To: design team
Subject: kick-off, brushless servo joint motor

A parcel-sorting operator builds and runs its own machines and pays for every repair. It wants one flat servo motor, with its driver and angle sensing in the same body, for two jobs: swinging scanner arms and driving diverter wheels. We expect 1,500 a year. Our cost should stay under 90 dollars.

**Performance, on 24 V**
- 0.55 N m continuous up to 900 rpm, drawing about 70 W
- 2.7 N m at stall for one second from cold
- 1,280 rpm without load
- 280 N on the centre of the output face, along the axis either way or across it
- Endless rotation, no play at the output, free to turn by hand without power
- Absolute angle at power-on, resolved to 0.01° or finer

**Room and surroundings**
- At most 65 mm across, 32 mm long and 250 g
- Dry indoor air, 0 to 40 °C. The machine's aluminium bracket cools about as well as a 150 x 150 x 6 mm plate.

**Existing interfaces**
- Arms: 12.7 mm pilot, up to 10 mm deep, and four M3 screws on a 25 mm circle
- Wheels: six M2.5 screws on a 52 mm circle. Both kinds of screw enter 3 mm.
- Bracket: 49 mm locating socket, open on one side for the cables, and four M2.5 screws on a 20 mm square, reaching at most 8 mm into the motor
- CAN at 1 Mbit/s, up to six motors on a line, each addressed without opening it

**Repair**
- A technician changes a motor in ten minutes with hand keys.
- The operator's workshop can replace failed electronics and keep the rest.

We are a small motor shop that turns, mills and winds. We have no grinder: our finest turned diameters hold a band of 0.012 mm. There is money for one hardened press tool and none for casting dies.

---

**What the joint has to carry**

At 900 rpm, 0.55 N m is 0.55 x 94.2 = 52 W at the output. The 70 W allowance leaves 18 W for all losses, and that sets the winding. The 2.7 N m peak sets the iron, because teeth that are adequate at rated current can saturate at five times as much. The 280 N sets the bearings.

**Gears or none**

A 10:1 reducer would allow a much smaller motor, but that motor would spin at 12,800 rpm. The teeth would add play, wear and drag by hand, and the operator pays for wear. I drive the load directly.

Torque then grows with the square of the air gap's radius, for equal magnetic pull per area. With the rotor inside and the full 65 mm used, a 1.5 shell, 1.7 of back iron and 7.4 of tooth leave a gap radius of 21.9. With the rotor outside, a body of only 58 has its core's rim at 25.9. The inner rotor would give (21.9 / 25.9)² = 0.71 of the torque, so the rotor goes outside. 58 also leaves metal round the wheels' 52 mm screw circle.

**Poles, teeth and copper**

I choose 28 magnets and 24 teeth with a coil on each. With 14 magnets, each pole would send twice the flux through the ring, which would need twice the wall. With 28, half a magnet's width at about 0.85 T enters a 1.2 wall: 2.5 x 0.85 / 1.2 = 1.8 T. That is high but usable in S355 steel. The field then alternates at 14 x 1,280 / 60 = 299 Hz, so the core is 0.35 electrical steel, 35 sheets for 12.25 of length.

With 29 sheets and 25 turns of 0.45 wire the motor would be 2.4 shorter, but it would reach only 1,260 rpm, draw 70 W warm before core loss, and give 2.5 N m at stall in 40 °C air. So each coil has 20 turns of 0.5 wire on the longer core, and eight in series make a phase. I estimate a flux linkage of 7.24 mWb a phase, still to be tested. It needs about 1.4 T in teeth 2.8 wide. From it:

- Rated torque: 1.5 x 14 x 0.00724 x 3.75 A = 0.57 N m.
- Speed without load: 24 / (1.73 x 14 x 0.00724) = 137 rad/s, or 1,305 rpm.
- Peak: 20 A would give 3.0 N m without saturation. I expect about 2.8.

A phase holds about 5.6 m of wire, or 0.50 ohms. The loss at 3.75 A is 1.5 x 3.75² x 0.50 = 10.5 W cold and about 14 W warm. At stall, 24 V drives (24 / 1.73) / 0.50 = 27.7 A through cold copper, well over the 20 A needed. At its limit of 120 °C the copper would pass just under 20 A, so I promise the peak only from cold.

**Bearings round a half-inch pilot**

The arm's pilot goes 10 deep, right through the front bearing, so the shaft must be hollow there. A 12 mm bearing is too small. A 17 x 26 one would need a bore of radius 13 to go in from the rear, while the machine's screws on their 20 mm square reach in to 14.1 - 1.25 = 12.9. A 15 x 24 x 5 bearing fits between the two and leaves a shaft wall of 1.15.

I use two plain shielded bearings, since a crossed-roller bearing would work against the cost aim. Their centres are 13.5 apart. They stand back to back on a ledge in the base, so a push enters the ledge through the front one and a pull through the rear one. With 280 N across the face, the front bearing takes 280 x 20.9 / 13.5 = 433 N.

A spacer slightly shorter than the ledge sets about 30 N of preload and removes the play. It is picked in steps of 0.01. Without a grinder the journal is turned to 15 +0.012/0. Both outer rings are bonded as well as pressed, because the aluminium seats grow more than the rings when hot.

**The rotor**

The cap is 6061 with the shaft in one piece. The motor's torque goes from magnets to ring to cap and straight into the load, so the shaft carries almost none of it. The steel ring is pressed 0.04 tight on the cap's spigot and bonded. At that fit its hoop stress is at most 210,000 x 0.04 / 55.6 = 151 MPa cold, and it rises with heat because the aluminium grows more. At 100 °C it is about 295, allowing for the spigot's give. Both tolerances at their tight ends add 130 x 0.019 / 0.04 = 62, which makes 357, just over the 355 at which S355 yields. The interference or its tolerances must be cut before release. The spigot ends in a comb of 28 gaps that spaces the magnets and, through them, keys the ring.

The ring ends at 19.9 from the output face and the base's flange starts at 20.4. That 0.5 has to absorb coatings, bearing width, the cap's dishing and bending under load, so the faces that set it are held to ±0.03.

**Heat, and the face that bolts on**

Posts bolted directly to the bracket would give the heat four small spots to leave by. Instead the cover's whole rear face is the mounting face. The bracket's screws pass through its 1 mm floor and clamp it onto four 5 mm posts of the base. At 0.7 N m a screw pulls about 1,400 N. Over the 11.8 mm² of a post's end that is 119 MPa, which 6061-T6 takes, as it yields at 240 or more. With 280 N across the output face, 31.4 away, the worst screw sees 280 x 31.4 / 28.3 = 311 N, well inside its preload.

**Electronics behind the bearings**

One round board sits under the cover. A 10 x 2 disc magnet in the shaft's end faces the angle chip across 1.0. An optical disc would cost more and need cleaner air. A silicone pad takes heat from the three power packages to the cover's floor.

The supply socket has three pins a pole, good for 16.5 A, against 1.5 x 20² x 0.50 / 24 = 12.5 A at the peak, or about 15 as the copper warms. Both sockets open into a side notch. A window in the rear face shows the four-way switch, with three ways for the address and one for bus termination. Three phase leads and two thermistor leads run straight back through sleeved holes into the board. No wire crosses to the rotor.

**What the shop can make**

Base, cap and cover are turned and milled from 6061 bar. Casting dies are ruled out, and the bearing seats would need turning anyway. Both seats are cut in one chucking so that they share an axis. The one press tool goes to the laminations, at 52,500 sheets a year. The ring is turned from tube, spacer and magnet holder from bar, and the pad is cut on a cheap steel-rule die. Magnets, bearings, screws and the board's components are bought, and a board maker etches and solders the FR4 board.

**Assembly and repair**

1. Press and bond the front bearing into the base and insert the lead sleeves.
2. Thread the wound core's leads through, then bond the core on the tube.
3. Join ring, cap and magnets, and lower this bell in a guide, because the magnets pull hard.
4. Fit the spacer, the rear bearing and the magnet holder, which clamps the inner rings. Glue in the encoder magnet.
5. Slide the board down its leads, screw it down and solder. Close the cover with two screws.

To replace the board, the workshop removes the cover and four screws and unsolders five leads. The angle offset must then be calibrated again.

**Check against the brief**

- 0.55 N m to 900 rpm: to be tested. The sums give 0.57 N m, less the drag of core and bearings.
- 70 W: not shown yet. 52 + 14 + 1 for the board is 67 warm. The core's 67 g, at roughly 20 W/kg, add 1.3, which leaves under 2 W for the bearings' drag and eddy currents in the magnets, both still to be measured.
- 2.7 N m for a second from cold: open until a stall test shows how far the teeth saturate. I expect about 2.8, only 4% over. In 40 °C air the copper starts 20 K warmer and that second adds some 30 K, which brings a phase to 0.60 ohms. 24 V then still drives (24 / 1.73) / 0.60 = 23 A, over the 20 A needed.
- 1,280 rpm: to be tested. My 1,305 is only 2% over and rests on the estimated flux linkage. If that proves higher, the coils need fewer turns.
- 280 N: the bearings and mounting screws carry it, with 433 N on a static rating of about 1,250 and 311 N on a preload of 1,400. The running gap is to be tested, since I estimate only 0.13 left with every tolerance at its end and the motor warm. A load out on the wheel circle leaves less.
- Endless rotation: met. No play: the preload removes it cold; to be tested warm. Turning by hand: to be tested for magnetic detent.
- Angle: absolute from power-on, in 18-bit steps of 0.0014°. Whether the chip's noise stays within 0.01° is to be tested.
- Size: met, 58 x 31.4 of the 65 x 32 allowed.
- Mass: uncertain. The pieces add up to about 243 g, which leaves 7 g of the 250 for the board's small components, solder and glue. These must be weighed, and the base lightened if they come to more.
- 40 °C air: to be tested. At about 3 K/W the bracket rises some 50 K, which leaves the controller only a few kelvin below its 100 °C cutback. If it does cut back, the bracket must be larger or the winding's loss lower. On a plastic bracket the rated torque is not continuous. Metal at about 90 °C also burns bare hands, so a fitting sheet, still to be written, must have the technician wear heatproof gloves, and the ten-minute change has to be tried in them.
- Interfaces: met, with a 12.7 H7 pilot 10 deep, a 49 cover, bracket threads ending 8 from the rear face, and 3 mm of thread in both output patterns. CAN: to be tested at 1 Mbit/s. The switch gives eight addresses, set before mounting.
- Ten-minute change: to be tested. Replaceable electronics: to be tested, since the workshop must unsolder five leads and calibrate the new board.
- Cost: not costed, so every piece has to be priced against the 90 dollars before release. Bar stock, plain bearings and a single hard tool serve it.

Three more points stay open. With the full 280 N across the face at 900 rpm, the front bearing's L10 is only about 2,000 h, and bonded bearings are not a field repair. The operator must say what load and life to count on; more life needs larger bearings. Notch, window and running gap are open to dust and water, and need seals if parcel dust gets in. There is no brake, so the joint coasts when power is cut. The machine therefore needs a guard round arm or wheel, motor and bracket that lets parcels and cooling air through, keeps hands out of reach, stays locked until the supply is off and the joint has stopped, and holds the supply off while it is open; that costs the operator a lock and a short wait.

The guard is a need still missed: its size, fixings and lock have to be worked out with the operator for arms and for wheels. The model that follows shows neither guard nor gloves. I won't release the motor until the core has passed its tests, the operator has settled the guard and the other open points above are closed, including the glove trial on the first samples.

design.py (build123d, millimetres) builds the pieces and their assembly, and ends with product, the parts list, where each made piece names the folder of its shop programs. Its other words: bodies: what moves as one, the first standing still; joins: how the copies of a body hold; joints: a tree, each at 0 in the pose drawn; cables: drawn only; order: each copy with the way it comes from, and how far; show: about six seconds of the product at work; stands: false if it is held, hung or bolted down; mounted: what a wall, door or bench holds; in_place: wound, tied or threaded where it sits; carries: the load of its use; yearly: how many are made in a year; spec: the ratings, loads, sizes and flows of such a product; drives: what moves each axis; tools: tool points with their payload; tolerances: datums, sizes and fits that matter, by piece.

FILE: design.py
"""Direct-drive outer-rotor servo motor, 58 mm: 24 slots, 28 poles, with encoder and driver inside.

The large pieces share one frame: z is the axis and the depth behind the output face, the sockets open toward +x.
"""

import math

from build123d import *


# Outside
MOTOR_D = 58
CAP_T = 3
ROTOR_L = 19.9
RUNNING_GAP = 0.5  # between the turned faces; coats, the front bearing's width and the ring's press fit take a part of it
FLANGE_FRONT = ROTOR_L + RUNNING_GAP
FLANGE_REAR = 23.4
FLANGE_CHAMFER = 1
COVER_D = 49
MOTOR_L = 31.4
EDGE = 0.5  # chamfer of both end faces
CAP_BEVEL = 1  # the cap's chamfer runs this far along the rim
SEAM = 0.1  # edge break on each side of a seam
LEAD_IN = 0.3
OUTSIDE_BAND = [-0.05, 0]  # of both diameters, over their coats
ANODISE_ROOM, PAINT_ROOM = 0.04, 0.08  # they are turned so much smaller; the painted ring also swells on its spigot

# Output face
BORE_D = 12.7  # H7, half-inch pilot for the load
BORE_DEPTH = 10
BORE_CHAMFER = 0.8
INNER_PCD, INNER_COUNT, INNER_THREAD = 25, 4, 3  # screws enter 3 in both patterns
OUTER_PCD, OUTER_COUNT, OUTER_THREAD = 52, 6, 2.5
MOUTH = 0.1  # countersink of a tapped hole, a side

# Rotor
RING_WALL = 1.2
RING_BORE = MOTOR_D - 2 * RING_WALL
PRESS = 0.04  # interference of the ring on its spigot: 130 MPa in the ring at 20 C, 295 at 100 C, and still tight at -20 C
RING_SPIGOT_D, RING_SPIGOT_BORE = RING_BORE + PRESS, 53.6
MAGNET_SEAT, RING_SPIGOT_END = 5, 5.7  # the spigot ends in a comb, which spaces the magnets and through them keys the ring
RIM_BORE, RIM_T = 47, 3.2  # round the outer threads
WEB_T = 1.8
HUB_D, HUB_T = 31, 3.5
POLES = 28
MAGNET_T, MAGNET_W, MAGNET_L = 1.5, 5, 13.9
GLUE_LINE = 0.05  # behind and beside each magnet
MAGNET_R, COMB_GAP = RING_BORE / 2 - GLUE_LINE, MAGNET_W + 2 * GLUE_LINE
AIR_GAP = 0.35

# Bearings 6802, with C3 play since both rings are pressed, and shaft
# The pair stands back to back on a ledge of the base: a push goes into it through the front bearing, a pull through the rear one.
SHAFT_D, BEARING_D, BEARING_W = 15, 24, 5
INNER_RING_D, OUTER_RING_BORE, SHIELD_RECESS = 17.9, 21.6, 0.3
JOURNAL_D = SHAFT_D + 0.005  # 15 +0.012/0, the band nearest to k6 that turning holds
SEAT_D, LEDGE_BORE = BEARING_D - 0.015, 22  # N7
SHAFT_SHOULDER_D, SPACER_BORE = 17.5, 15.1
FRONT_BEARING, REAR_BEARING = 5, FLANGE_REAR - BEARING_W  # front faces of the inner rings
SPACER_FRONT, CLAMP_Z = FRONT_BEARING + BEARING_W, REAR_BEARING + BEARING_W
PRELOAD = 0.04  # each inner ring is drawn in so far; the spacer is picked in steps of 0.01 to give the pair about 30 N
LEDGE_FRONT, LEDGE_REAR = SPACER_FRONT - PRELOAD, REAR_BEARING + PRELOAD
CLAMP_ROOM = 0.4  # the magnet holder bears on the rear inner ring, and stays this far off the shaft
SHAFT_END = CLAMP_Z - CLAMP_ROOM
SHAFT_THREAD, PILOT_BORE, PILOT_L = 10, 12.5, 2  # M10 x 1, behind an H7 bore that centres the holder

# Encoder
SENSOR_MAGNET_D, SENSOR_MAGNET_T = 10, 2  # about 85 mT at the chip, 1 away
HOLDER_END, HOLDER_KEY = 24.9, 5  # tightened to 1.5 N m with a hex key, before the magnet goes in
HOLDER_PILOT_D, HOLDER_PILOT_Z = PILOT_BORE - 0.03, CLAMP_Z - PILOT_L
RELIEF_D, RELIEF_W, HOLDER_THREAD_L = 8.6, 1.5, 5
HOLDER_THREAD_END = HOLDER_PILOT_Z - RELIEF_W
HOLDER_TIP = HOLDER_THREAD_END - HOLDER_THREAD_L
HOLDER_POCKET_D = SENSOR_MAGNET_D + 0.1
SENSOR_MAGNET_Z = HOLDER_END - SENSOR_MAGNET_T

# Stator
SLOTS = 24
SLOT_PITCH = 360 / SLOTS
SHEETS, SHEET_T = 35, 0.35
STACK_L = SHEETS * SHEET_T
STACK_REAR = 18.05
STACK_FRONT = STACK_REAR - STACK_L
CORE_D = 2 * (MAGNET_R - MAGNET_T - AIR_GAP)
CORE_BORE = 33.6
TOOTH_ROOT, TOOTH_NECK = 18.5, 25.2  # along a tooth, from the axis
TOOTH_W, TIP_W = 2.8, 4.4  # short, wide teeth with small tips carry the flux of the peak current
SLOT_CORNER = 0.3
KEY_D, KEY_R, KEY_PLAY, KEY_ANGLE = 3, 17.4, 0.15, -90  # round keyway in the tube for the laminations' tab; the middle lead leaves by its end
EPOXY_T, EPOXY_BORE, EPOXY_D = 0.15, 35.4, 51
COIL_FROM, COIL_STEP, COIL_TO = 19.6, 23.4, 24.8  # 20 turns of 0.5 wire: 9 and 9, and 2 more where the slot is wide
COIL_T, COIL_STEP_T = 1.02, 1.49  # two and three nested layers
COIL_BORE_W, COIL_BORE_L = TOOTH_W + 2 * EPOXY_T, STACK_L + 2 * EPOXY_T
COIL_Z = STACK_REAR - STACK_L / 2
BEAD_D, BEAD_L, BEAD_ANGLE = 0.8, 2, 105
BEAD_R = (COIL_BORE_W / 2 + COIL_T + BEAD_D / 2) / math.sin(math.radians(SLOT_PITCH / 2))  # where it touches both coils

# Base
TUBE_D = CORE_BORE - 0.06  # glue gap
STACK_SHOULDER_D = 35
RECESS_D, RECESS_Z = 54, 20.9  # room behind the coils: 1.2 at the least
ENTRY_D, ENTRY_Z = 24.2, FLANGE_REAR - LEAD_IN  # the rear bearing passes through this to its seat
POCKET_D, POCKET_CORNER = 43, 2.5
COVER_BORE = 46
COVER_SPIGOT_D, COVER_SPIGOT_END = COVER_BORE - 0.06, 24.4
SPIGOT_GAP = 16  # clears the cover's bosses and the leads
MOUNT_SQUARE, MOUNT_THREAD, MOUNT_DEPTH = 20, 2.5, 8  # depth from the rear face; screws tightened to 0.7 N m put 120 MPa on the posts
POST_D = 5
BOARD_SCREW_SQUARE, SCREW_THREAD, BOARD_THREAD_DEPTH = 27, 2, 3.6
LEAD_HOLE_D = 2.2
SLEEVE_D, SLEEVE_BORE, SLEEVE_L = 2.4, 1.2, 4.5  # squeezed into the holes; each holds its lead upright under its pad

# Cover
# Its whole rear face is the mounting face and the way of the heat into the machine; the mounting screws clamp its floor onto the posts.
COVER_FLOOR = MOTOR_L - 1
COVER_SCREW_PCD, COVER_SCREW_SUNK = 43, 0.5
COVER_SCREW_L, COVER_SCREW_HEAD, COVER_SCREW_KEY = 10, 4, 1.3  # DIN 7991 M2
SCREW_CLEARANCE, MOUNT_CLEARANCE = 2.2, 2.7
BOSS_D, BOSS_BLEND = 4.4, 2.5
NOTCH_W, NOTCH_X, NOTCH_CORNER = 20, 19, 2
WINDOW_X, WINDOW_Y, WINDOW_CORNER = 7.4, 8.4, 2
PAD_AT, PAD_L, PAD_W, PAD_T, PAD_CORNER = (-0.8, -14.7), 15, 5, 1.5, 1  # pressed 0.3 onto the power packages

# Driver board
BOARD_CLEARANCE, BOARD_T, BOARD_Z = 0.5, 1.2, 27
BOARD_TOP = BOARD_Z + BOARD_T
BOARD_POST_HOLE = POST_D + 0.4
TAB_W, TAB_END, TAB_D, TAB_CORNER = 18.4, 22.8, 48.6, 0.8  # carries the sockets out into the notch, so the cover goes on one way only
BRIDGES = [(-6.3, -15.8), (-0.8, -12.8), (4.7, -15.8)]
BRIDGE_W, BRIDGE_L, BRIDGE_H = 5, 6, 1
PHASE_PADS = [(x + 1.1, y - 4.6) for x, y in BRIDGES]
PHASE_HOLE, BEAD_HOLE, BEAD_PAD_PITCH = 1.3, 0.7, 1.4
BEAD_LEADS_AT = (-6, 20)
SWITCH_AT = (-9, 0)
SWITCH_X, SWITCH_Y, SWITCH_H, SWITCH_PITCH = 5.4, 6.9, 2.3, 1.27
SOCKET_MOUTH = 22.4  # level with the ends of the cover's wall: the plugs and their latches stand outside
SUPPLY_SOCKET = dict(width=16, depth=7.6, height=2, pins=6, pitch=2)
BUS_SOCKET = dict(width=8.9, depth=5.9, height=1.9, pins=3, pitch=1.25)
CHIP_X, CHIP_Y, CHIP_H, CHIP_SPAN, CHIP_PITCH = 4.4, 5, 1.1, 6.4, 0.65  # TSSOP-16

ON_FLOOR = (Align.CENTER, Align.CENTER, Align.MIN)


def polar(radius, angle):
    return radius * math.cos(math.radians(angle)), radius * math.sin(math.radians(angle))


def square(side):
    return [(i * side / 2, j * side / 2) for i, j in ((1, 1), (-1, 1), (-1, -1), (1, -1))]


INNER_HOLES = [polar(INNER_PCD / 2, k * 360 / INNER_COUNT) for k in range(INNER_COUNT)]
OUTER_HOLES = [polar(OUTER_PCD / 2, k * 360 / OUTER_COUNT) for k in range(OUTER_COUNT)]
POSTS = square(MOUNT_SQUARE)
BOARD_SCREWS = square(BOARD_SCREW_SQUARE)
POST_R, BOARD_SCREW_R = math.hypot(*POSTS[0]), math.hypot(*BOARD_SCREWS[0])
COVER_SCREWS = [(0, COVER_SCREW_PCD / 2), (0, -COVER_SCREW_PCD / 2)]
BEAD_AT = polar(BEAD_R, BEAD_ANGLE)
BEAD_PADS = [(BEAD_LEADS_AT[0] + side * BEAD_PAD_PITCH / 2, BEAD_LEADS_AT[1]) for side in (1, -1)]
LEAD_HOLES = [*PHASE_PADS, BEAD_LEADS_AT]
TAP_DRILL = {2: 1.6, 2.5: 2.05, 3: 2.5, 10: 9}
PITCH = {2: 0.4, 2.5: 0.45, 3: 0.5, 10: 1}


def half_section(corners):
    """The section of a turned piece, from corners (diameter, z) or (diameter, z, chamfer)."""
    with BuildSketch(Plane.XZ) as section:
        Polygon(*[(c[0] / 2, c[1]) for c in corners], align=None)
        for d, z, size in (c for c in corners if len(c) == 3):
            chamfer(section.vertices().sort_by_distance((d / 2, z, 0))[0], size)
    return section.sketch


def make_rotor_cap():
    with BuildPart() as cap:
        revolve(half_section([
            (BORE_D, 0, BORE_CHAMFER), (MOTOR_D - 2 * EDGE, 0), (MOTOR_D, CAP_BEVEL), (MOTOR_D, CAP_T, SEAM),
            (RING_SPIGOT_D, CAP_T), (RING_SPIGOT_D, RING_SPIGOT_END, LEAD_IN), (RING_SPIGOT_BORE, RING_SPIGOT_END),
            (RING_SPIGOT_BORE, RIM_T), (RIM_BORE, RIM_T), (RIM_BORE, WEB_T), (HUB_D, WEB_T), (HUB_D, HUB_T),
            (SHAFT_SHOULDER_D, HUB_T), (SHAFT_SHOULDER_D, FRONT_BEARING), (JOURNAL_D, FRONT_BEARING),
            (JOURNAL_D, SHAFT_END, LEAD_IN), (PILOT_BORE, SHAFT_END, LEAD_IN), (PILOT_BORE, SHAFT_END - PILOT_L),
            (SHAFT_THREAD, SHAFT_END - PILOT_L, MOUTH), (SHAFT_THREAD, BORE_DEPTH), (BORE_D, BORE_DEPTH),
        ]), Axis.Z)
        # The comb's gaps, one for each magnet
        with BuildSketch(Plane.XY.offset(MAGNET_SEAT)):
            with PolarLocations(RING_SPIGOT_BORE / 2, POLES):
                Rectangle(MOTOR_D - RING_SPIGOT_BORE, COMB_GAP)
        extrude(amount=RING_SPIGOT_END - MAGNET_SEAT, mode=Mode.SUBTRACT)
        for holes, thread in ((INNER_HOLES, INNER_THREAD), (OUTER_HOLES, OUTER_THREAD)):
            with Locations(*[Pos(x, y) * Rot(X=180) for x, y in holes]):
                CounterSinkHole(thread / 2, thread / 2 + MOUTH, RING_SPIGOT_END, 90)
    return cap.part


def make_rotor_ring():
    with BuildPart() as ring:
        revolve(half_section([(RING_BORE, CAP_T, LEAD_IN), (MOTOR_D, CAP_T, SEAM), (MOTOR_D, ROTOR_L, SEAM), (RING_BORE, ROTOR_L, LEAD_IN)]), Axis.Z)
    return ring.part


def make_rotor_magnet():
    with BuildPart() as magnet:
        with BuildSketch(Plane.XY.offset(MAGNET_SEAT)):
            Circle(MAGNET_R)
            Circle(MAGNET_R - MAGNET_T, mode=Mode.SUBTRACT)
            Rectangle(MOTOR_D, MAGNET_W, align=(Align.MIN, Align.CENTER), mode=Mode.INTERSECT)
        extrude(amount=MAGNET_L)
    return magnet.part


def make_bearing_spacer():
    """Clamped between the inner rings: a little shorter than the ledge, it sets the preload."""
    with BuildPart() as spacer:
        revolve(half_section([(SPACER_BORE, SPACER_FRONT, SEAM), (SHAFT_SHOULDER_D, SPACER_FRONT), (SHAFT_SHOULDER_D, REAR_BEARING), (SPACER_BORE, REAR_BEARING, SEAM)]), Axis.Z)
    return spacer.part


def make_magnet_holder():
    """Screwed into the shaft, it clamps both inner rings and the spacer against the shaft's shoulder."""
    with BuildPart() as holder:
        revolve(half_section([
            (0, HOLDER_TIP), (SHAFT_THREAD, HOLDER_TIP, EDGE), (SHAFT_THREAD, HOLDER_THREAD_END), (RELIEF_D, HOLDER_THREAD_END), (RELIEF_D, HOLDER_PILOT_Z),
            (HOLDER_PILOT_D, HOLDER_PILOT_Z, LEAD_IN), (HOLDER_PILOT_D, CLAMP_Z), (SHAFT_SHOULDER_D, CLAMP_Z), (SHAFT_SHOULDER_D, HOLDER_END, SEAM),
            (HOLDER_POCKET_D, HOLDER_END, LEAD_IN), (HOLDER_POCKET_D, SENSOR_MAGNET_Z), (0, SENSOR_MAGNET_Z),
        ]), Axis.Z)
        with BuildSketch(Plane.XY.offset(HOLDER_TIP)):
            RegularPolygon(HOLDER_KEY / 2, 6, major_radius=False)
        extrude(amount=SENSOR_MAGNET_Z - HOLDER_TIP, mode=Mode.SUBTRACT)
    return holder.part


def slot_corners(lining=0):
    """Corners (x, y, radius) of the slot that lies on +x, between two teeth; it runs out past the core's rim."""
    flank = [(TOOTH_ROOT + lining, TOOTH_W / 2 + lining, SLOT_CORNER - lining), (TOOTH_NECK - lining, TOOTH_W / 2 + lining, SLOT_CORNER - lining),
             (TOOTH_NECK - lining, TIP_W / 2 + lining, SLOT_CORNER + lining), (CORE_D / 2 + 0.5, TIP_W / 2 + lining, SLOT_CORNER)]
    cos, sin = polar(1, SLOT_PITCH / 2)
    upper = [(along * cos + across * sin, along * sin - across * cos, radius) for along, across, radius in flank]
    return [(x, -y, radius) for x, y, radius in upper] + upper[::-1]


def core_outline(outside, bore, lining=0):
    with BuildSketch() as slot:
        Polygon(*[corner[:2] for corner in slot_corners(lining)], align=None)
        for x, y, radius in slot_corners(lining):
            fillet(slot.vertices().sort_by_distance((x, y, 0))[0], radius)
    with BuildSketch() as outline:
        Circle(outside / 2)
        Circle(bore / 2, mode=Mode.SUBTRACT)
        with PolarLocations(0, SLOTS):
            add(slot.sketch, mode=Mode.SUBTRACT)
    return outline.sketch


def make_lamination():
    with BuildPart() as lamination:
        extrude(core_outline(CORE_D, CORE_BORE), amount=SHEET_T)
        with Locations((KEY_R, 0)):
            Cylinder((KEY_D - KEY_PLAY) / 2, SHEET_T, arc_size=180, rotation=(0, 0, 90), align=None)
    return lamination.part


def make_slot_insulation():
    with BuildPart() as insulation:
        extrude(Pos(Z=STACK_FRONT - EPOXY_T) * core_outline(EPOXY_D, EPOXY_BORE, EPOXY_T), amount=STACK_L + 2 * EPOXY_T)
        extrude(Pos(Z=STACK_FRONT) * core_outline(CORE_D, CORE_BORE), amount=STACK_L, mode=Mode.SUBTRACT)
    return insulation.part


def make_coil():
    """On the tooth that points along +x."""
    with BuildPart() as coil:
        for start, thick in ((COIL_FROM, COIL_T), (COIL_STEP, COIL_STEP_T)):
            with BuildSketch(Plane.YZ.offset(start)):
                with Locations((0, COIL_Z)):
                    RectangleRounded(COIL_BORE_W + 2 * thick, COIL_BORE_L + 2 * thick, thick)
                    Rectangle(COIL_BORE_W, COIL_BORE_L, mode=Mode.SUBTRACT)
            extrude(amount=COIL_TO - start)
    return coil.part


def make_thermistor():
    with BuildPart() as bead:
        Cylinder(BEAD_D / 2, BEAD_L, align=ON_FLOOR)
        fillet(bead.edges().filter_by(GeomType.CIRCLE), BEAD_D / 3)
    return bead.part


def make_lead_sleeve():
    with BuildPart() as sleeve:
        Cylinder(SLEEVE_D / 2, SLEEVE_L, align=ON_FLOOR)
        Hole(SLEEVE_BORE / 2)
    return sleeve.part


def make_base():
    with BuildPart() as base:
        revolve(half_section([
            (SEAT_D, FRONT_BEARING, LEAD_IN), (TUBE_D, FRONT_BEARING, EDGE), (TUBE_D, STACK_REAR), (STACK_SHOULDER_D, STACK_REAR),
            (STACK_SHOULDER_D, RECESS_Z), (RECESS_D, RECESS_Z), (RECESS_D, FLANGE_FRONT), (MOTOR_D, FLANGE_FRONT, SEAM), (MOTOR_D, FLANGE_REAR, FLANGE_CHAMFER),
            (COVER_SPIGOT_D, FLANGE_REAR), (COVER_SPIGOT_D, COVER_SPIGOT_END, LEAD_IN), (ENTRY_D, COVER_SPIGOT_END),
            (ENTRY_D, FLANGE_REAR), (SEAT_D, ENTRY_Z), (SEAT_D, LEDGE_REAR), (LEDGE_BORE, LEDGE_REAR), (LEDGE_BORE, LEDGE_FRONT), (SEAT_D, LEDGE_FRONT),
        ]), Axis.Z)
        # Four pockets between the pillars
        with BuildSketch(Plane.XY.offset(FLANGE_REAR)) as pockets:
            Circle(POCKET_D / 2)
            with PolarLocations((POST_R + POCKET_D) / 2, 4, 45):
                SlotCenterToCenter(POCKET_D - POST_R, POST_D, mode=Mode.SUBTRACT)
            fillet([v for v in pockets.vertices() if math.hypot(v.X, v.Y) > POCKET_D / 2 - 0.1 and abs(v.Y) > POST_D], POCKET_CORNER)
            with Locations(*COVER_SCREWS):
                Rectangle(SPIGOT_GAP, COVER_D - POCKET_D)
        extrude(amount=MOTOR_L, mode=Mode.SUBTRACT)
        # Pillars under the board, and the mounting posts that pass through it to the cover's floor
        with BuildSketch(Plane.XY.offset(COVER_SPIGOT_END)):
            with PolarLocations((POST_R + BOARD_SCREW_R) / 2, 4, 45):
                SlotCenterToCenter(BOARD_SCREW_R - POST_R, POST_D)
        extrude(amount=BOARD_Z - COVER_SPIGOT_END)
        with Locations(*[(x, y, BOARD_Z) for x, y in POSTS]):
            Cylinder(POST_D / 2, COVER_FLOOR - BOARD_Z, align=ON_FLOOR)
        chamfer(base.edges().group_by(Axis.Z)[-1], SEAM)  # no more, since the cover is clamped on these ends
        with Locations((0, 0, FLANGE_REAR)):
            Cylinder(ENTRY_D / 2, MOTOR_L, align=ON_FLOOR, mode=Mode.SUBTRACT)
        blind = ((POSTS, COVER_FLOOR, MOUNT_THREAD, MOUNT_DEPTH - (MOTOR_L - COVER_FLOOR)), (BOARD_SCREWS, BOARD_Z, SCREW_THREAD, BOARD_THREAD_DEPTH))
        for holes, z, thread, depth in (*blind, (COVER_SCREWS, FLANGE_REAR, SCREW_THREAD, FLANGE_REAR - RECESS_Z)):
            with Locations(*[(x, y, z) for x, y in holes]):
                CounterSinkHole(thread / 2, thread / 2 + MOUTH, depth, 90)
        for holes, z, thread, depth in blind:
            with Locations(*[(x, y, z - depth - 2 * PITCH[thread]) for x, y in holes]):
                Cylinder(TAP_DRILL[thread] / 2, 2 * PITCH[thread], align=ON_FLOOR, mode=Mode.SUBTRACT)  # room under the tap
        with Locations(*[(x, y, RECESS_Z) for x, y in LEAD_HOLES]):
            Cylinder(LEAD_HOLE_D / 2, FLANGE_REAR - RECESS_Z, align=ON_FLOOR, mode=Mode.SUBTRACT)
        with Locations(polar(KEY_R, KEY_ANGLE)):
            Cylinder(KEY_D / 2, RECESS_Z, align=ON_FLOOR, mode=Mode.SUBTRACT)
    return base.part


def cover_room(inset=0):
    """The outline of the cover's inside, round its two screw bosses."""
    with BuildSketch() as room:
        Circle(COVER_BORE / 2 - inset)
        with Locations(*COVER_SCREWS):
            Circle(BOSS_D / 2 + inset, mode=Mode.SUBTRACT)
        fillet([v for v in room.vertices() if abs(v.Y) > COVER_SCREW_PCD / 2 and abs(v.X) > BOSS_D / 4], BOSS_BLEND - inset)
    return room.sketch


def make_cover():
    with BuildPart() as cover:
        revolve(half_section([(0, FLANGE_REAR), (COVER_D, FLANGE_REAR, SEAM), (COVER_D, MOTOR_L, EDGE), (0, MOTOR_L)]), Axis.Z)
        extrude(Pos(Z=FLANGE_REAR) * cover_room(), amount=COVER_FLOOR - FLANGE_REAR, mode=Mode.SUBTRACT)
        chamfer(cover.faces().sort_by(Axis.Z)[0].inner_wires()[0].edges(), LEAD_IN)
        with BuildSketch(Plane.XY.offset(FLANGE_REAR)):
            with Locations((NOTCH_X, 0)):
                RectangleRounded(NOTCH_W, NOTCH_W, NOTCH_CORNER, align=(Align.MIN, Align.CENTER))  # for the plugs
            with Locations(SWITCH_AT):
                RectangleRounded(WINDOW_X, WINDOW_Y, WINDOW_CORNER)  # over the address switch
        extrude(amount=MOTOR_L, mode=Mode.SUBTRACT)
        for z, wider in ((MOTOR_L - EDGE, 0), (MOTOR_L, EDGE)):  # the face's chamfer runs on round the notch
            with BuildSketch(Plane.XY.offset(z)):
                with Locations((NOTCH_X + NOTCH_W / 2, 0)):
                    RectangleRounded(NOTCH_W + 2 * wider, NOTCH_W + 2 * wider, NOTCH_CORNER + wider)
        loft(ruled=True, mode=Mode.SUBTRACT)
        with Locations(*[(x, y, MOTOR_L) for x, y in POSTS]):
            CounterSinkHole(MOUNT_CLEARANCE / 2, MOUNT_CLEARANCE / 2 + EDGE, MOTOR_L - COVER_FLOOR, 90)
        with Locations(*[(x, y, MOTOR_L - COVER_SCREW_SUNK) for x, y in COVER_SCREWS]):
            Cylinder(COVER_SCREW_HEAD / 2, COVER_SCREW_SUNK, align=ON_FLOOR, mode=Mode.SUBTRACT)
            CounterSinkHole(SCREW_CLEARANCE / 2, COVER_SCREW_HEAD / 2, MOTOR_L - FLANGE_REAR, 90)
    return cover.part


def make_thermal_pad():
    with BuildPart() as pad:
        with BuildSketch():
            RectangleRounded(PAD_L, PAD_W, PAD_CORNER)
        extrude(amount=PAD_T)
    return pad.part


def board_outline():
    with BuildSketch() as outline:
        add(cover_room(BOARD_CLEARANCE))
        Rectangle(TAB_END, TAB_W, align=(Align.MIN, Align.CENTER))
        Circle(TAB_D / 2, mode=Mode.INTERSECT)
        fillet([v for v in outline.vertices() if v.X > 0 and math.isclose(abs(v.Y), TAB_W / 2) and math.hypot(v.X, v.Y) < COVER_BORE / 2], TAB_CORNER)
    return outline.sketch


def make_driver_board():
    with BuildPart() as board:
        extrude(board_outline(), amount=BOARD_T)
        for holes, d in ((POSTS, BOARD_POST_HOLE), (BOARD_SCREWS, SCREW_CLEARANCE), (PHASE_PADS, PHASE_HOLE), (BEAD_PADS, BEAD_HOLE)):
            with Locations(*holes):
                Hole(d / 2)
    return board.part


def socket(width, depth, height, pins, pitch):
    """A low side-entry socket with its mouth at x = 0; the rib in one corner keys the plug."""
    wall, reach, pin = 0.3, 3.5, 0.3
    with BuildPart() as body:
        Box(depth, width, height, align=(Align.MAX, Align.CENTER, Align.MIN))
        with Locations((0, 0, wall)):
            Box(reach, (pins + 0.6) * pitch, height - 2 * wall, align=(Align.MAX, Align.CENTER, Align.MIN), mode=Mode.SUBTRACT)
        with Locations((0, (pins + 0.6) * pitch / 2, wall)):
            Box(reach, 2 * wall, wall, align=(Align.MAX, Align.MAX, Align.MIN))
        with Locations((-reach, 0, height / 2)):
            with GridLocations(0, pitch, 1, pins):
                Box(reach - 1, pin, pin, align=(Align.MIN, Align.CENTER, Align.CENTER))
    return body.part


def make_supply_socket():
    return socket(**SUPPLY_SOCKET)


def make_bus_socket():
    return socket(**BUS_SOCKET)


def make_address_switch():
    way_l, way_w, way_deep = 2.6, 0.8, 0.6
    with BuildPart() as switch:
        Box(SWITCH_X, SWITCH_Y, SWITCH_H, align=ON_FLOOR)
        with Locations((0, 0, SWITCH_H - way_deep)):
            with GridLocations(0, SWITCH_PITCH, 1, 4):
                Box(way_l, way_w, way_deep, align=ON_FLOOR, mode=Mode.SUBTRACT)
                Box(way_w, way_w, way_deep, align=(Align.MIN, Align.CENTER, Align.MIN))  # slider
    return switch.part


def make_encoder_chip():
    lead_w, lead_t = 0.25, 0.5
    with BuildPart() as chip:
        Box(CHIP_X, CHIP_Y, CHIP_H, align=ON_FLOOR)
        with GridLocations(0, CHIP_PITCH, 1, 8):
            Box(CHIP_SPAN, lead_w, lead_t, align=ON_FLOOR)
    return chip.part


def make_half_bridge():
    with BuildPart() as package:
        Box(BRIDGE_W, BRIDGE_L, BRIDGE_H, align=ON_FLOOR)
    return package.part


def make_inner_ring():
    with BuildPart() as ring:
        revolve(half_section([(SHAFT_D, 0, LEAD_IN), (INNER_RING_D, 0), (INNER_RING_D, BEARING_W), (SHAFT_D, BEARING_W, LEAD_IN)]), Axis.Z)
    return ring.part


def make_outer_ring():
    """With balls and shields."""
    shield_bore, far = INNER_RING_D + 0.1, BEARING_W - SHIELD_RECESS
    with BuildPart() as ring:
        revolve(half_section([(OUTER_RING_BORE, 0), (BEARING_D, 0, LEAD_IN), (BEARING_D, BEARING_W, LEAD_IN), (OUTER_RING_BORE, BEARING_W),
                              (OUTER_RING_BORE, far), (shield_bore, far), (shield_bore, SHIELD_RECESS), (OUTER_RING_BORE, SHIELD_RECESS)]), Axis.Z)
    return ring.part


def make_encoder_magnet():
    with BuildPart() as magnet:
        Cylinder(SENSOR_MAGNET_D / 2, SENSOR_MAGNET_T, align=ON_FLOOR)
        fillet(magnet.edges().filter_by(GeomType.CIRCLE), 0.2)
    return magnet.part


def make_board_screw():
    """ISO 7045 M2 x 4."""
    head_d, head_h, length = 4, 1.6, 4
    with BuildPart() as screw:
        revolve(half_section([(0, -length), (SCREW_THREAD, -length, 0.2), (SCREW_THREAD, 0), (head_d, 0), (head_d, head_h), (0, head_h)]), Axis.Z)
        fillet(screw.edges().filter_by(GeomType.CIRCLE).sort_by(Axis.Z)[-1], 0.8)
        with BuildSketch(Plane.XY.offset(head_h)):
            Rectangle(2, 0.5)
            Rectangle(0.5, 2)
        extrude(amount=-1, mode=Mode.SUBTRACT)
    return screw.part


def make_cover_screw():
    cone = (COVER_SCREW_HEAD - SCREW_THREAD) / 2
    with BuildPart() as screw:
        revolve(half_section([(0, -COVER_SCREW_L), (SCREW_THREAD, -COVER_SCREW_L, 0.2), (SCREW_THREAD, -cone), (COVER_SCREW_HEAD, 0), (0, 0)]), Axis.Z)
        with BuildSketch():
            RegularPolygon(COVER_SCREW_KEY / 2, 6, major_radius=False)
        extrude(amount=-0.8, mode=Mode.SUBTRACT)
    return screw.part


MOTOR = Pos(Z=MOTOR_D / 2) * Rot(X=-90)
FORWARD, REARWARD = [0, -1, 0], [0, 1, 0]


def at(x=0, y=0, z=0):
    return MOTOR * Pos(x, y, z)


def point(x=0, y=0, z=0):
    return [round(v, 3) for v in at(x, y, z).position]


def way(x=0, y=0, z=0):
    return [round(v, 3) for v in (at(x, y, z).position - MOTOR.position).normalized()]


def tooth_angle(number):
    return (number + 0.5) * SLOT_PITCH


if __name__ == "__main__":
    lamination, coil, sleeve, magnet, bridge = make_lamination(), make_coil(), make_lead_sleeve(), make_rotor_magnet(), make_half_bridge()
    inner_ring, outer_ring, board_screw, cover_screw = make_inner_ring(), make_outer_ring(), make_board_screw(), make_cover_screw()
    assembly = Compound(children=[
        MOTOR * make_base(),  # Base-1
        *[at(z=STACK_FRONT + k * SHEET_T) * Rot(Z=KEY_ANGLE) * lamination for k in range(SHEETS)],  # Lamination
        MOTOR * make_slot_insulation(),  # Slot insulation-1
        *[MOTOR * Rot(Z=tooth_angle(k)) * coil for k in range(SLOTS)],  # Coil
        at(*BEAD_AT, STACK_REAR - BEAD_L) * make_thermistor(),  # Thermistor-1
        *[at(x, y, RECESS_Z) * sleeve for x, y in LEAD_HOLES],  # Lead sleeve
        *[at(z=z) * outer_ring for z in (LEDGE_FRONT - BEARING_W, LEDGE_REAR)],  # Bearing outer ring
        *[at(z=z) * inner_ring for z in (FRONT_BEARING, REAR_BEARING)],  # Bearing inner ring
        MOTOR * make_rotor_cap(),  # Rotor cap-1
        MOTOR * make_rotor_ring(),  # Rotor ring-1
        *[MOTOR * Rot(Z=k * 360 / POLES) * magnet for k in range(POLES)],  # Rotor magnet
        MOTOR * make_bearing_spacer(),  # Bearing spacer-1
        MOTOR * make_magnet_holder(),  # Magnet holder-1
        at(z=SENSOR_MAGNET_Z) * make_encoder_magnet(),  # Encoder magnet-1
        at(z=BOARD_Z) * make_driver_board(),  # Driver board-1
        at(z=BOARD_Z) * Rot(X=180) * make_encoder_chip(),  # Encoder chip-1
        at(SOCKET_MOUTH, 0, BOARD_Z) * Rot(X=180) * make_supply_socket(),  # Supply socket-1
        at(SOCKET_MOUTH, 0, BOARD_TOP) * make_bus_socket(),  # Bus socket-1
        at(*SWITCH_AT, BOARD_TOP) * make_address_switch(),  # Address switch-1
        *[at(x, y, BOARD_TOP) * bridge for x, y in BRIDGES],  # Half bridge
        *[at(x, y, BOARD_TOP) * board_screw for x, y in BOARD_SCREWS],  # Board screw
        at(*PAD_AT, COVER_FLOOR - PAD_T) * make_thermal_pad(),  # Thermal pad-1
        MOTOR * make_cover(),  # Cover-1
        *[at(x, y, MOTOR_L - COVER_SCREW_SUNK) * cover_screw for x, y in COVER_SCREWS],  # Cover screw
    ])


def copies(name, count):
    return [f"{name}-{k + 1}" for k in range(count)]


def threads(holes, thread, mouth, end, male=False):
    return [{"male": male, "d": thread, "pitch": PITCH[thread], "from": [x, y, mouth], "to": [x, y, end]} for x, y in holes]


def on_round(d, z):
    """A point of a turned piece, on the side away from notch and keyway."""
    return [-d / 2, 0, z]


def put(names, side, travel=30):
    return {"put": [names] if isinstance(names, str) else names, "from": side, "travel": travel}


LAMINATIONS, COILS, MAGNETS = copies("Lamination", SHEETS), copies("Coil", SLOTS), copies("Rotor magnet", POLES)
SLEEVES = copies("Lead sleeve", len(LEAD_HOLES))
BOARD_FRONT_PARTS, BOARD_REAR_PARTS = ["Encoder chip-1", "Supply socket-1"], ["Bus socket-1", "Address switch-1", *copies("Half bridge", len(BRIDGES))]

# Bands about the sizes as drawn: the bearings' seats, the faces that set the running gap, and the cover's two seats, rim and posts.
# Places count from the seam between cap and ring, or between base and cover.
JOURNAL_BAND, SEAT_BAND, GAP_PLACE, COVER_PLACE = [-0.005, 0.007], [-0.013, 0.008], 0.03, 0.02
ANODISED = {"material": "aluminium 6061-T6", "finish": "#35343c anodised aluminium"}

# Winding: each phase has four pairs of coils, a quarter turn apart, in series from its lead to the star point.
# Teeth 0 and 1 are wound one way, 2 and 3 the other, and so on; the magnets face north and south inward in turn.
PHASES = [[16, 15, 21, 22, 27, 28, 33, 34], [18, 17, 23, 24, 29, 30, 35, 36], [19, 20, 25, 26, 31, 32, 37, 38]]  # teeth, counted on past one turn
STAR = [phase[-1] for phase in PHASES]
LEAD_D, WIRE_D, BEAD_WIRE_D = 1.1, 0.54, 0.3  # a phase lead is the winding's own end, doubled back and twisted: there is no splice
COIL_FRONT = STACK_FRONT - EPOXY_T - COIL_T
LINK_R = 18.1  # the links lie over the back iron, one layer a phase


def coil_link(first, second, layer):
    start, end, turn = tooth_angle(first), tooth_angle(second), math.copysign(90, second - first)
    on_coil = [(COIL_FROM + WIRE_D, angle, COIL_FRONT + COIL_T / 4) for angle in (start, end)]
    between = [(LINK_R, tooth_angle(k), STACK_FRONT - (layer + 1) * WIRE_D) for k in range(first + 1, second)]
    return {"d": WIRE_D, "finish": "copper", "through": [["stator", point(*polar(r, angle), z), way(*polar(1, angle + turn))] for r, angle, z in (on_coil[0], *between, on_coil[1])]}


def phase_lead(tooth, pad):
    """From the flank of its first coil, through the flange's sleeve, straight into its pad."""
    flank = (COIL_BORE_W / 2 + COIL_T / 2) * math.copysign(1, Vector(polar(1, tooth_angle(tooth))).cross(Vector(pad)).Z)
    on_coil = Vector(max(math.hypot(*pad), COIL_FROM), flank, STACK_REAR).rotate(Axis.Z, tooth_angle(tooth))
    lean = Vector(*pad, RECESS_Z - LEAD_D) - on_coil
    return {"d": LEAD_D, "finish": "copper", "through": [
        ["stator", point(*on_coil), way(*lean)], ["stator", point(*pad, RECESS_Z), REARWARD], ["stator", point(*pad, BOARD_TOP), REARWARD]]}


def thermistor_lead(pad, side):
    (x, y), off = BEAD_LEADS_AT, side * BEAD_WIRE_D
    return {"d": BEAD_WIRE_D, "finish": "black plastic", "through": [
        ["stator", point(BEAD_AT[0] + off / 2, BEAD_AT[1], STACK_REAR), REARWARD], ["stator", point(x + off, y, RECESS_Z), REARWARD],
        ["stator", point(x + off, y, RECESS_Z + SLEEVE_L), REARWARD], ["stator", point(*pad, BOARD_Z), REARWARD], ["stator", point(*pad, BOARD_TOP), REARWARD]]}


product = {
    "name": "Direct-drive brushless servo motor, 58 mm",
    "yearly": 1500,
    "pieces": {
        "Base": {"folder": "base", **ANODISED, "threads": threads(POSTS, MOUNT_THREAD, COVER_FLOOR, MOTOR_L - MOUNT_DEPTH)
                 + threads(BOARD_SCREWS, SCREW_THREAD, BOARD_Z, BOARD_Z - BOARD_THREAD_DEPTH) + threads(COVER_SCREWS, SCREW_THREAD, FLANGE_REAR, RECESS_Z)},
        "Rotor cap": {"folder": "rotor_cap", **ANODISED, "threads": threads(INNER_HOLES, INNER_THREAD, 0, HUB_T) + threads(OUTER_HOLES, OUTER_THREAD, 0, RIM_T)
                      + threads([(0, 0)], SHAFT_THREAD, SHAFT_END - PILOT_L, BORE_DEPTH)},
        "Rotor ring": {"folder": "rotor_ring", "material": "structural steel S355", "finish": "#3a3a3c paint"},
        "Cover": {"folder": "cover", **ANODISED},
        "Magnet holder": {"folder": "magnet_holder", "material": "aluminium 6061-T6", "finish": "aluminium",
                          "threads": threads([(0, 0)], SHAFT_THREAD, HOLDER_TIP, HOLDER_THREAD_END, male=True)},
        "Bearing spacer": {"folder": "bearing_spacer", "material": "aluminium 6061-T6", "finish": "aluminium"},
        "Lamination": {"folder": "lamination", "material": "electrical steel M270-35A", "finish": "steel"},  # the strip comes coated with bonding varnish
        "Driver board": {"folder": "driver_board", "material": "FR4", "finish": "black plastic"},
        "Thermal pad": {"folder": "thermal_pad", "material": "silicone", "finish": "light blue rubber"},  # a ceramic-filled, self-adhesive grade
        "Rotor magnet": {"bought": "neodymium arc magnet N42SH 13.9 x 5 x 1.5, R27.75, magnetised radially", "material": "neodymium magnet", "finish": "nickel", "grams": 0.79},
        "Slot insulation": {"bought": "epoxy resin for slot insulation, class F, fused on 0.15 thick", "material": "resin", "finish": "green plastic", "grams": 0.9},
        "Coil": {"bought": "enamelled copper winding wire 0.5, 20 turns", "material": "copper", "finish": "copper", "grams": 1.23},
        "Thermistor": {"bought": "NTC bead thermistor 10 kOhm, 0.8 x 2", "material": "glass", "finish": "black plastic", "grams": 0.003},
        "Lead sleeve": {"bought": "silicone insulating sleeve 2.4 x 1.2, 4.5 long", "material": "silicone", "finish": "white rubber", "grams": 0.02},
        "Bearing outer ring": {"bought": "BEARING 6802", "grams": 4.7},
        "Bearing inner ring": {"bought": "BEARING 6802", "grams": 2.7},
        "Encoder magnet": {"bought": "disc magnet 10 x 2, magnetised across, neodymium N35SH", "material": "neodymium magnet", "finish": "nickel", "grams": 1.18},
        "Encoder chip": {"bought": "magnetic angle sensor MT6825, 18 bit, TSSOP-16, 3.3 V", "material": "epoxy resin", "finish": "black plastic", "grams": 0.06},
        "Half bridge": {"bought": "dual MOSFET NTMFD5C672NL, 60 V 49 A, 5 x 6", "material": "epoxy resin", "finish": "black plastic", "grams": 0.1},
        "Supply socket": {"bought": "board socket Molex Pico-Lock 205338, 6 pins, pitch 2, 5.5 A a pin", "material": "PA6-GF30 V0", "finish": "black plastic", "grams": 0.35},
        "Bus socket": {"bought": "board socket Molex PanelMate 53780, 3 pins, pitch 1.25", "material": "PA6-GF30 V0", "finish": "beige plastic", "grams": 0.1},
        "Address switch": {"bought": "DIP switch DSHP04, 4 ways, pitch 1.27, 24 V 25 mA", "material": "PA6-GF30 V0", "finish": "black plastic", "grams": 0.15},
        # Both kinds of screw are set with thread locker, which is not drawn
        "Board screw": {"bought": "ISO7045 M2x4"},
        "Cover screw": {"bought": "countersunk socket screw DIN 7991 M2x10", "material": "steel", "finish": "blackened steel", "grams": 0.24,
                        "threads": [{"male": True, "d": SCREW_THREAD, "pitch": PITCH[SCREW_THREAD], "from": [0, 0, -1], "to": [0, 0, -COVER_SCREW_L]}]},
    },
    "bodies": {
        "stator": ["Base-1"],
        "rotor": ["Rotor cap-1", "Rotor ring-1", *MAGNETS, *copies("Bearing inner ring", 2), "Bearing spacer-1", "Magnet holder-1", "Encoder magnet-1"],
    },
    "joins": [
        *[[sheet, behind, "glue"] for sheet, behind in zip(LAMINATIONS, LAMINATIONS[1:])],  # by their varnish, baked under pressure
        *[[sheet, "Base-1", "glue"] for sheet in LAMINATIONS],
        *[["Slot insulation-1", sheet, "glue"] for sheet in (LAMINATIONS[0], LAMINATIONS[-1])],  # fused to every sheet
        *[[coil, "Slot insulation-1", "tie"] for coil in COILS],  # wound on, then varnished
        ["Thermistor-1", f"Coil-{round(BEAD_ANGLE / SLOT_PITCH)}", "glue"],
        *[[sleeve, "Base-1", "press"] for sleeve in SLEEVES],
        *[[ring, "Base-1", "press"] for ring in copies("Bearing outer ring", 2)],  # with retaining compound, against creep in a hot seat
        *[[ring, "Rotor cap-1", "press"] for ring in copies("Bearing inner ring", 2)],
        *[["Rotor ring-1", "Rotor cap-1", join] for join in ("press", "glue")],  # pressed on wet with retaining compound
        *[[magnet, seat, "glue"] for magnet in MAGNETS for seat in ("Rotor ring-1", "Rotor cap-1")],  # on the ring, and between the comb's teeth
        ["Magnet holder-1", "Rotor cap-1", "glue"],  # thread locker on its thread and pilot, since the motor runs both ways
        ["Encoder magnet-1", "Magnet holder-1", "glue"],
        *[[part, "Driver board-1", "solder"] for part in BOARD_FRONT_PARTS + BOARD_REAR_PARTS],
        ["Thermal pad-1", "Cover-1", "glue"],
    ],
    "joints": [{"name": "output", "type": "hinge", "on": "stator", "moves": "rotor", "at": point(z=LEDGE_FRONT), "axis": FORWARD}],
    # Rated: 3.75 A (phase amplitude) up to 900 rpm, 10.5 to 14 W in the winding, on a metal mount that cools as well as an aluminium plate of 150 x 150 x 6;
    #   on a poorer one the controller cuts the current back at 120 C in the winding, or sooner at 100 C on its own chip, which guards the board.
    # Peak: 20 A for a second from cold; 24 V drives 27.7 A through cold copper. Speed: without load.
    "drives": [{"joint": "output", "by": ["Coil-1", "Rotor magnet-1"], "rated": 0.55, "peak": 2.7, "speed": 1280 * 6, "brake": False}],
    "tools": [{"on": "Rotor cap-1", "at": point(OUTER_PCD / 2), "payload_kg": 2.1}],  # rated torque at the outer bolt circle
    # Rails: VM, 24 V (7.4 to 32) from the machine through the supply socket, three pins a pole (16.5 A), 3 A rated and 15 A at the peak;
    #   3.3 V, 0.1 A, from the board's step-down converter, for controller, encoder and CAN transceiver.
    #   A 600 W surge diode holds VM under 54 V; its capacitors bear 100 V and its chips 60.
    # Motor: three half bridges on VM, 3.75 A rated and 20 A peak, by the three phase leads. Over 34 V the controller shorts the phases,
    #   so that braking energy which the supply can't take goes into the winding.
    # Commands: CAN, through the bus socket.
    # Encoder: on the board, read over SPI. Thermistor: by its two leads, to an analogue input. Board temperature: the controller's own sensor.
    # There is no brake, fan or stop button: the machine fuses the supply and cuts it to stop.
    "cables": [
        *[phase_lead(phase[0], pad) for phase, pad in zip(PHASES, PHASE_PADS)],
        *[coil_link(first, second, layer) for layer, phase in enumerate(PHASES) for first, second in zip(phase, phase[1:])],
        *[coil_link(first, second, 0) for first, second in zip(STAR, STAR[1:])],
        *[thermistor_lead(pad, side) for pad, side in zip(BEAD_PADS, (1, -1))],
    ],
    "order": [
        {"put": ["Base-1"]},
        put(["Bearing outer ring-1", "Bearing inner ring-1"], FORWARD),
        put(SLEEVES, REARWARD),
        {"group": "wound core", "steps": [
            {"put": [LAMINATIONS[-1]]},  # stacked on a keyed mandrel and baked to one block before it is coated
            *[put(sheet, FORWARD, 10) for sheet in LAMINATIONS[-2::-1]],
            {"put": ["Slot insulation-1"], "in_place": "poured"},  # powder, fused on the hot stack
            *[{"put": [coil], "in_place": "wound"} for coil in COILS],
            put("Thermistor-1", REARWARD, 10),
        ]},
        put("@wound core", FORWARD),  # its leads are left 50 long, and threaded through their sleeves one by one before it is lowered
        {"group": "bell", "steps": [{"put": ["Rotor cap-1"]}, put("Rotor ring-1", REARWARD), put(MAGNETS, REARWARD)]},
        put("@bell", FORWARD),  # in a guide, with a sleeve behind the front bearing's inner ring
        put("Bearing spacer-1", REARWARD),
        put(["Bearing outer ring-2", "Bearing inner ring-2"], REARWARD),  # by a flat sleeve on both rings
        put("Magnet holder-1", REARWARD),
        put("Encoder magnet-1", REARWARD),
        {"group": "driver", "steps": [{"put": ["Driver board-1"]}, put(BOARD_FRONT_PARTS, FORWARD, 10), put(BOARD_REAR_PARTS, REARWARD, 10)]},
        put("@driver", REARWARD),  # held 25 above its seat while each lead is threaded in view, then slid down them
        put(copies("Board screw", len(BOARD_SCREWS)), REARWARD),  # then the leads are soldered from the rear and clipped
        {"group": "lid", "steps": [{"put": ["Cover-1"]}, put("Thermal pad-1", FORWARD)]},
        put("@lid", REARWARD),
        put(copies("Cover screw", len(COVER_SCREWS)), REARWARD),
    ],
    "show": [
        {"move": {"output": 90}, "seconds": 1},
        {"move": {"output": -90}, "seconds": 1.5},
        {"move": {"output": 630}, "seconds": 2.5, "steady": True},
        {"move": {"output": 720}, "seconds": 1},
    ],
    "carries": [{"on": ["Rotor cap-1"], "newtons": 280}],  # along the axis or across the face; at rest the bearings take a tilting moment of 8 N m besides
    "tolerances": {
        "Rotor cap": {"general": "ISO 2768-mK", "features": [
            {"at": on_round(JOURNAL_D, SPACER_FRONT), "size": JOURNAL_BAND, "ra": 0.8},
            {"at": on_round(RING_SPIGOT_D, (CAP_T + MAGNET_SEAT) / 2), "size": "js6"},
            {"at": on_round(BORE_D, BORE_DEPTH / 2), "size": "H7"},
            {"at": on_round(MOTOR_D, CAP_T / 2), "size": OUTSIDE_BAND},
            *[{"at": on_round(SHAFT_SHOULDER_D - EDGE, z), "place": GAP_PLACE} for z in (0, FRONT_BEARING)]]},
        "Rotor ring": {"general": "ISO 2768-mK", "features": [
            {"at": on_round(RING_BORE, MAGNET_SEAT), "size": "JS6"},
            {"at": on_round(MOTOR_D, COIL_Z), "size": OUTSIDE_BAND},
            {"at": on_round(MOTOR_D - RING_WALL, ROTOR_L), "place": GAP_PLACE}]},
        "Base": {"general": "ISO 2768-mK", "features": [
            *[{"at": on_round(SEAT_D, z), "size": SEAT_BAND, "ra": 0.8} for z in (LEDGE_FRONT - BEARING_W / 2, LEDGE_REAR + BEARING_W / 2)],
            {"at": on_round(MOTOR_D, RECESS_Z), "size": OUTSIDE_BAND},
            *[{"at": on_round((SEAT_D + LEDGE_BORE) / 2, z), "place": GAP_PLACE} for z in (LEDGE_FRONT, LEDGE_REAR)],
            {"at": on_round(MOTOR_D - RING_WALL, FLANGE_FRONT), "place": GAP_PLACE},
            *[{"at": [x, y + math.copysign(POST_D + MOUNT_THREAD, y) / 4, COVER_FLOOR], "place": COVER_PLACE} for x, y in POSTS]]},
        "Cover": {"general": "ISO 2768-mK", "features": [
            {"at": on_round(COVER_D, BOARD_Z), "size": OUTSIDE_BAND},
            {"at": on_round(2 * POST_R, COVER_FLOOR), "place": COVER_PLACE}]},
    },
    "stands": False,
    "mounted": ["Base-1"],
    "spec": {
        "size": [MOTOR_D, MOTOR_L, MOTOR_D], "grams": 243, "volts": 24, "watts": 70,
        "mates": [["Rotor cap-1", f"PCD {INNER_PCD}"], ["Rotor cap-1", f"PCD {OUTER_PCD}"], ["Base-1", f"holes {MOUNT_SQUARE}"]],
        "loads": [*[{"on": "Rotor cap-1", "newtons": 280, "way": side, "at": point()} for side in (REARWARD, FORWARD)], {"joint": "output", "newton_metres": 2.7}],
    },
}
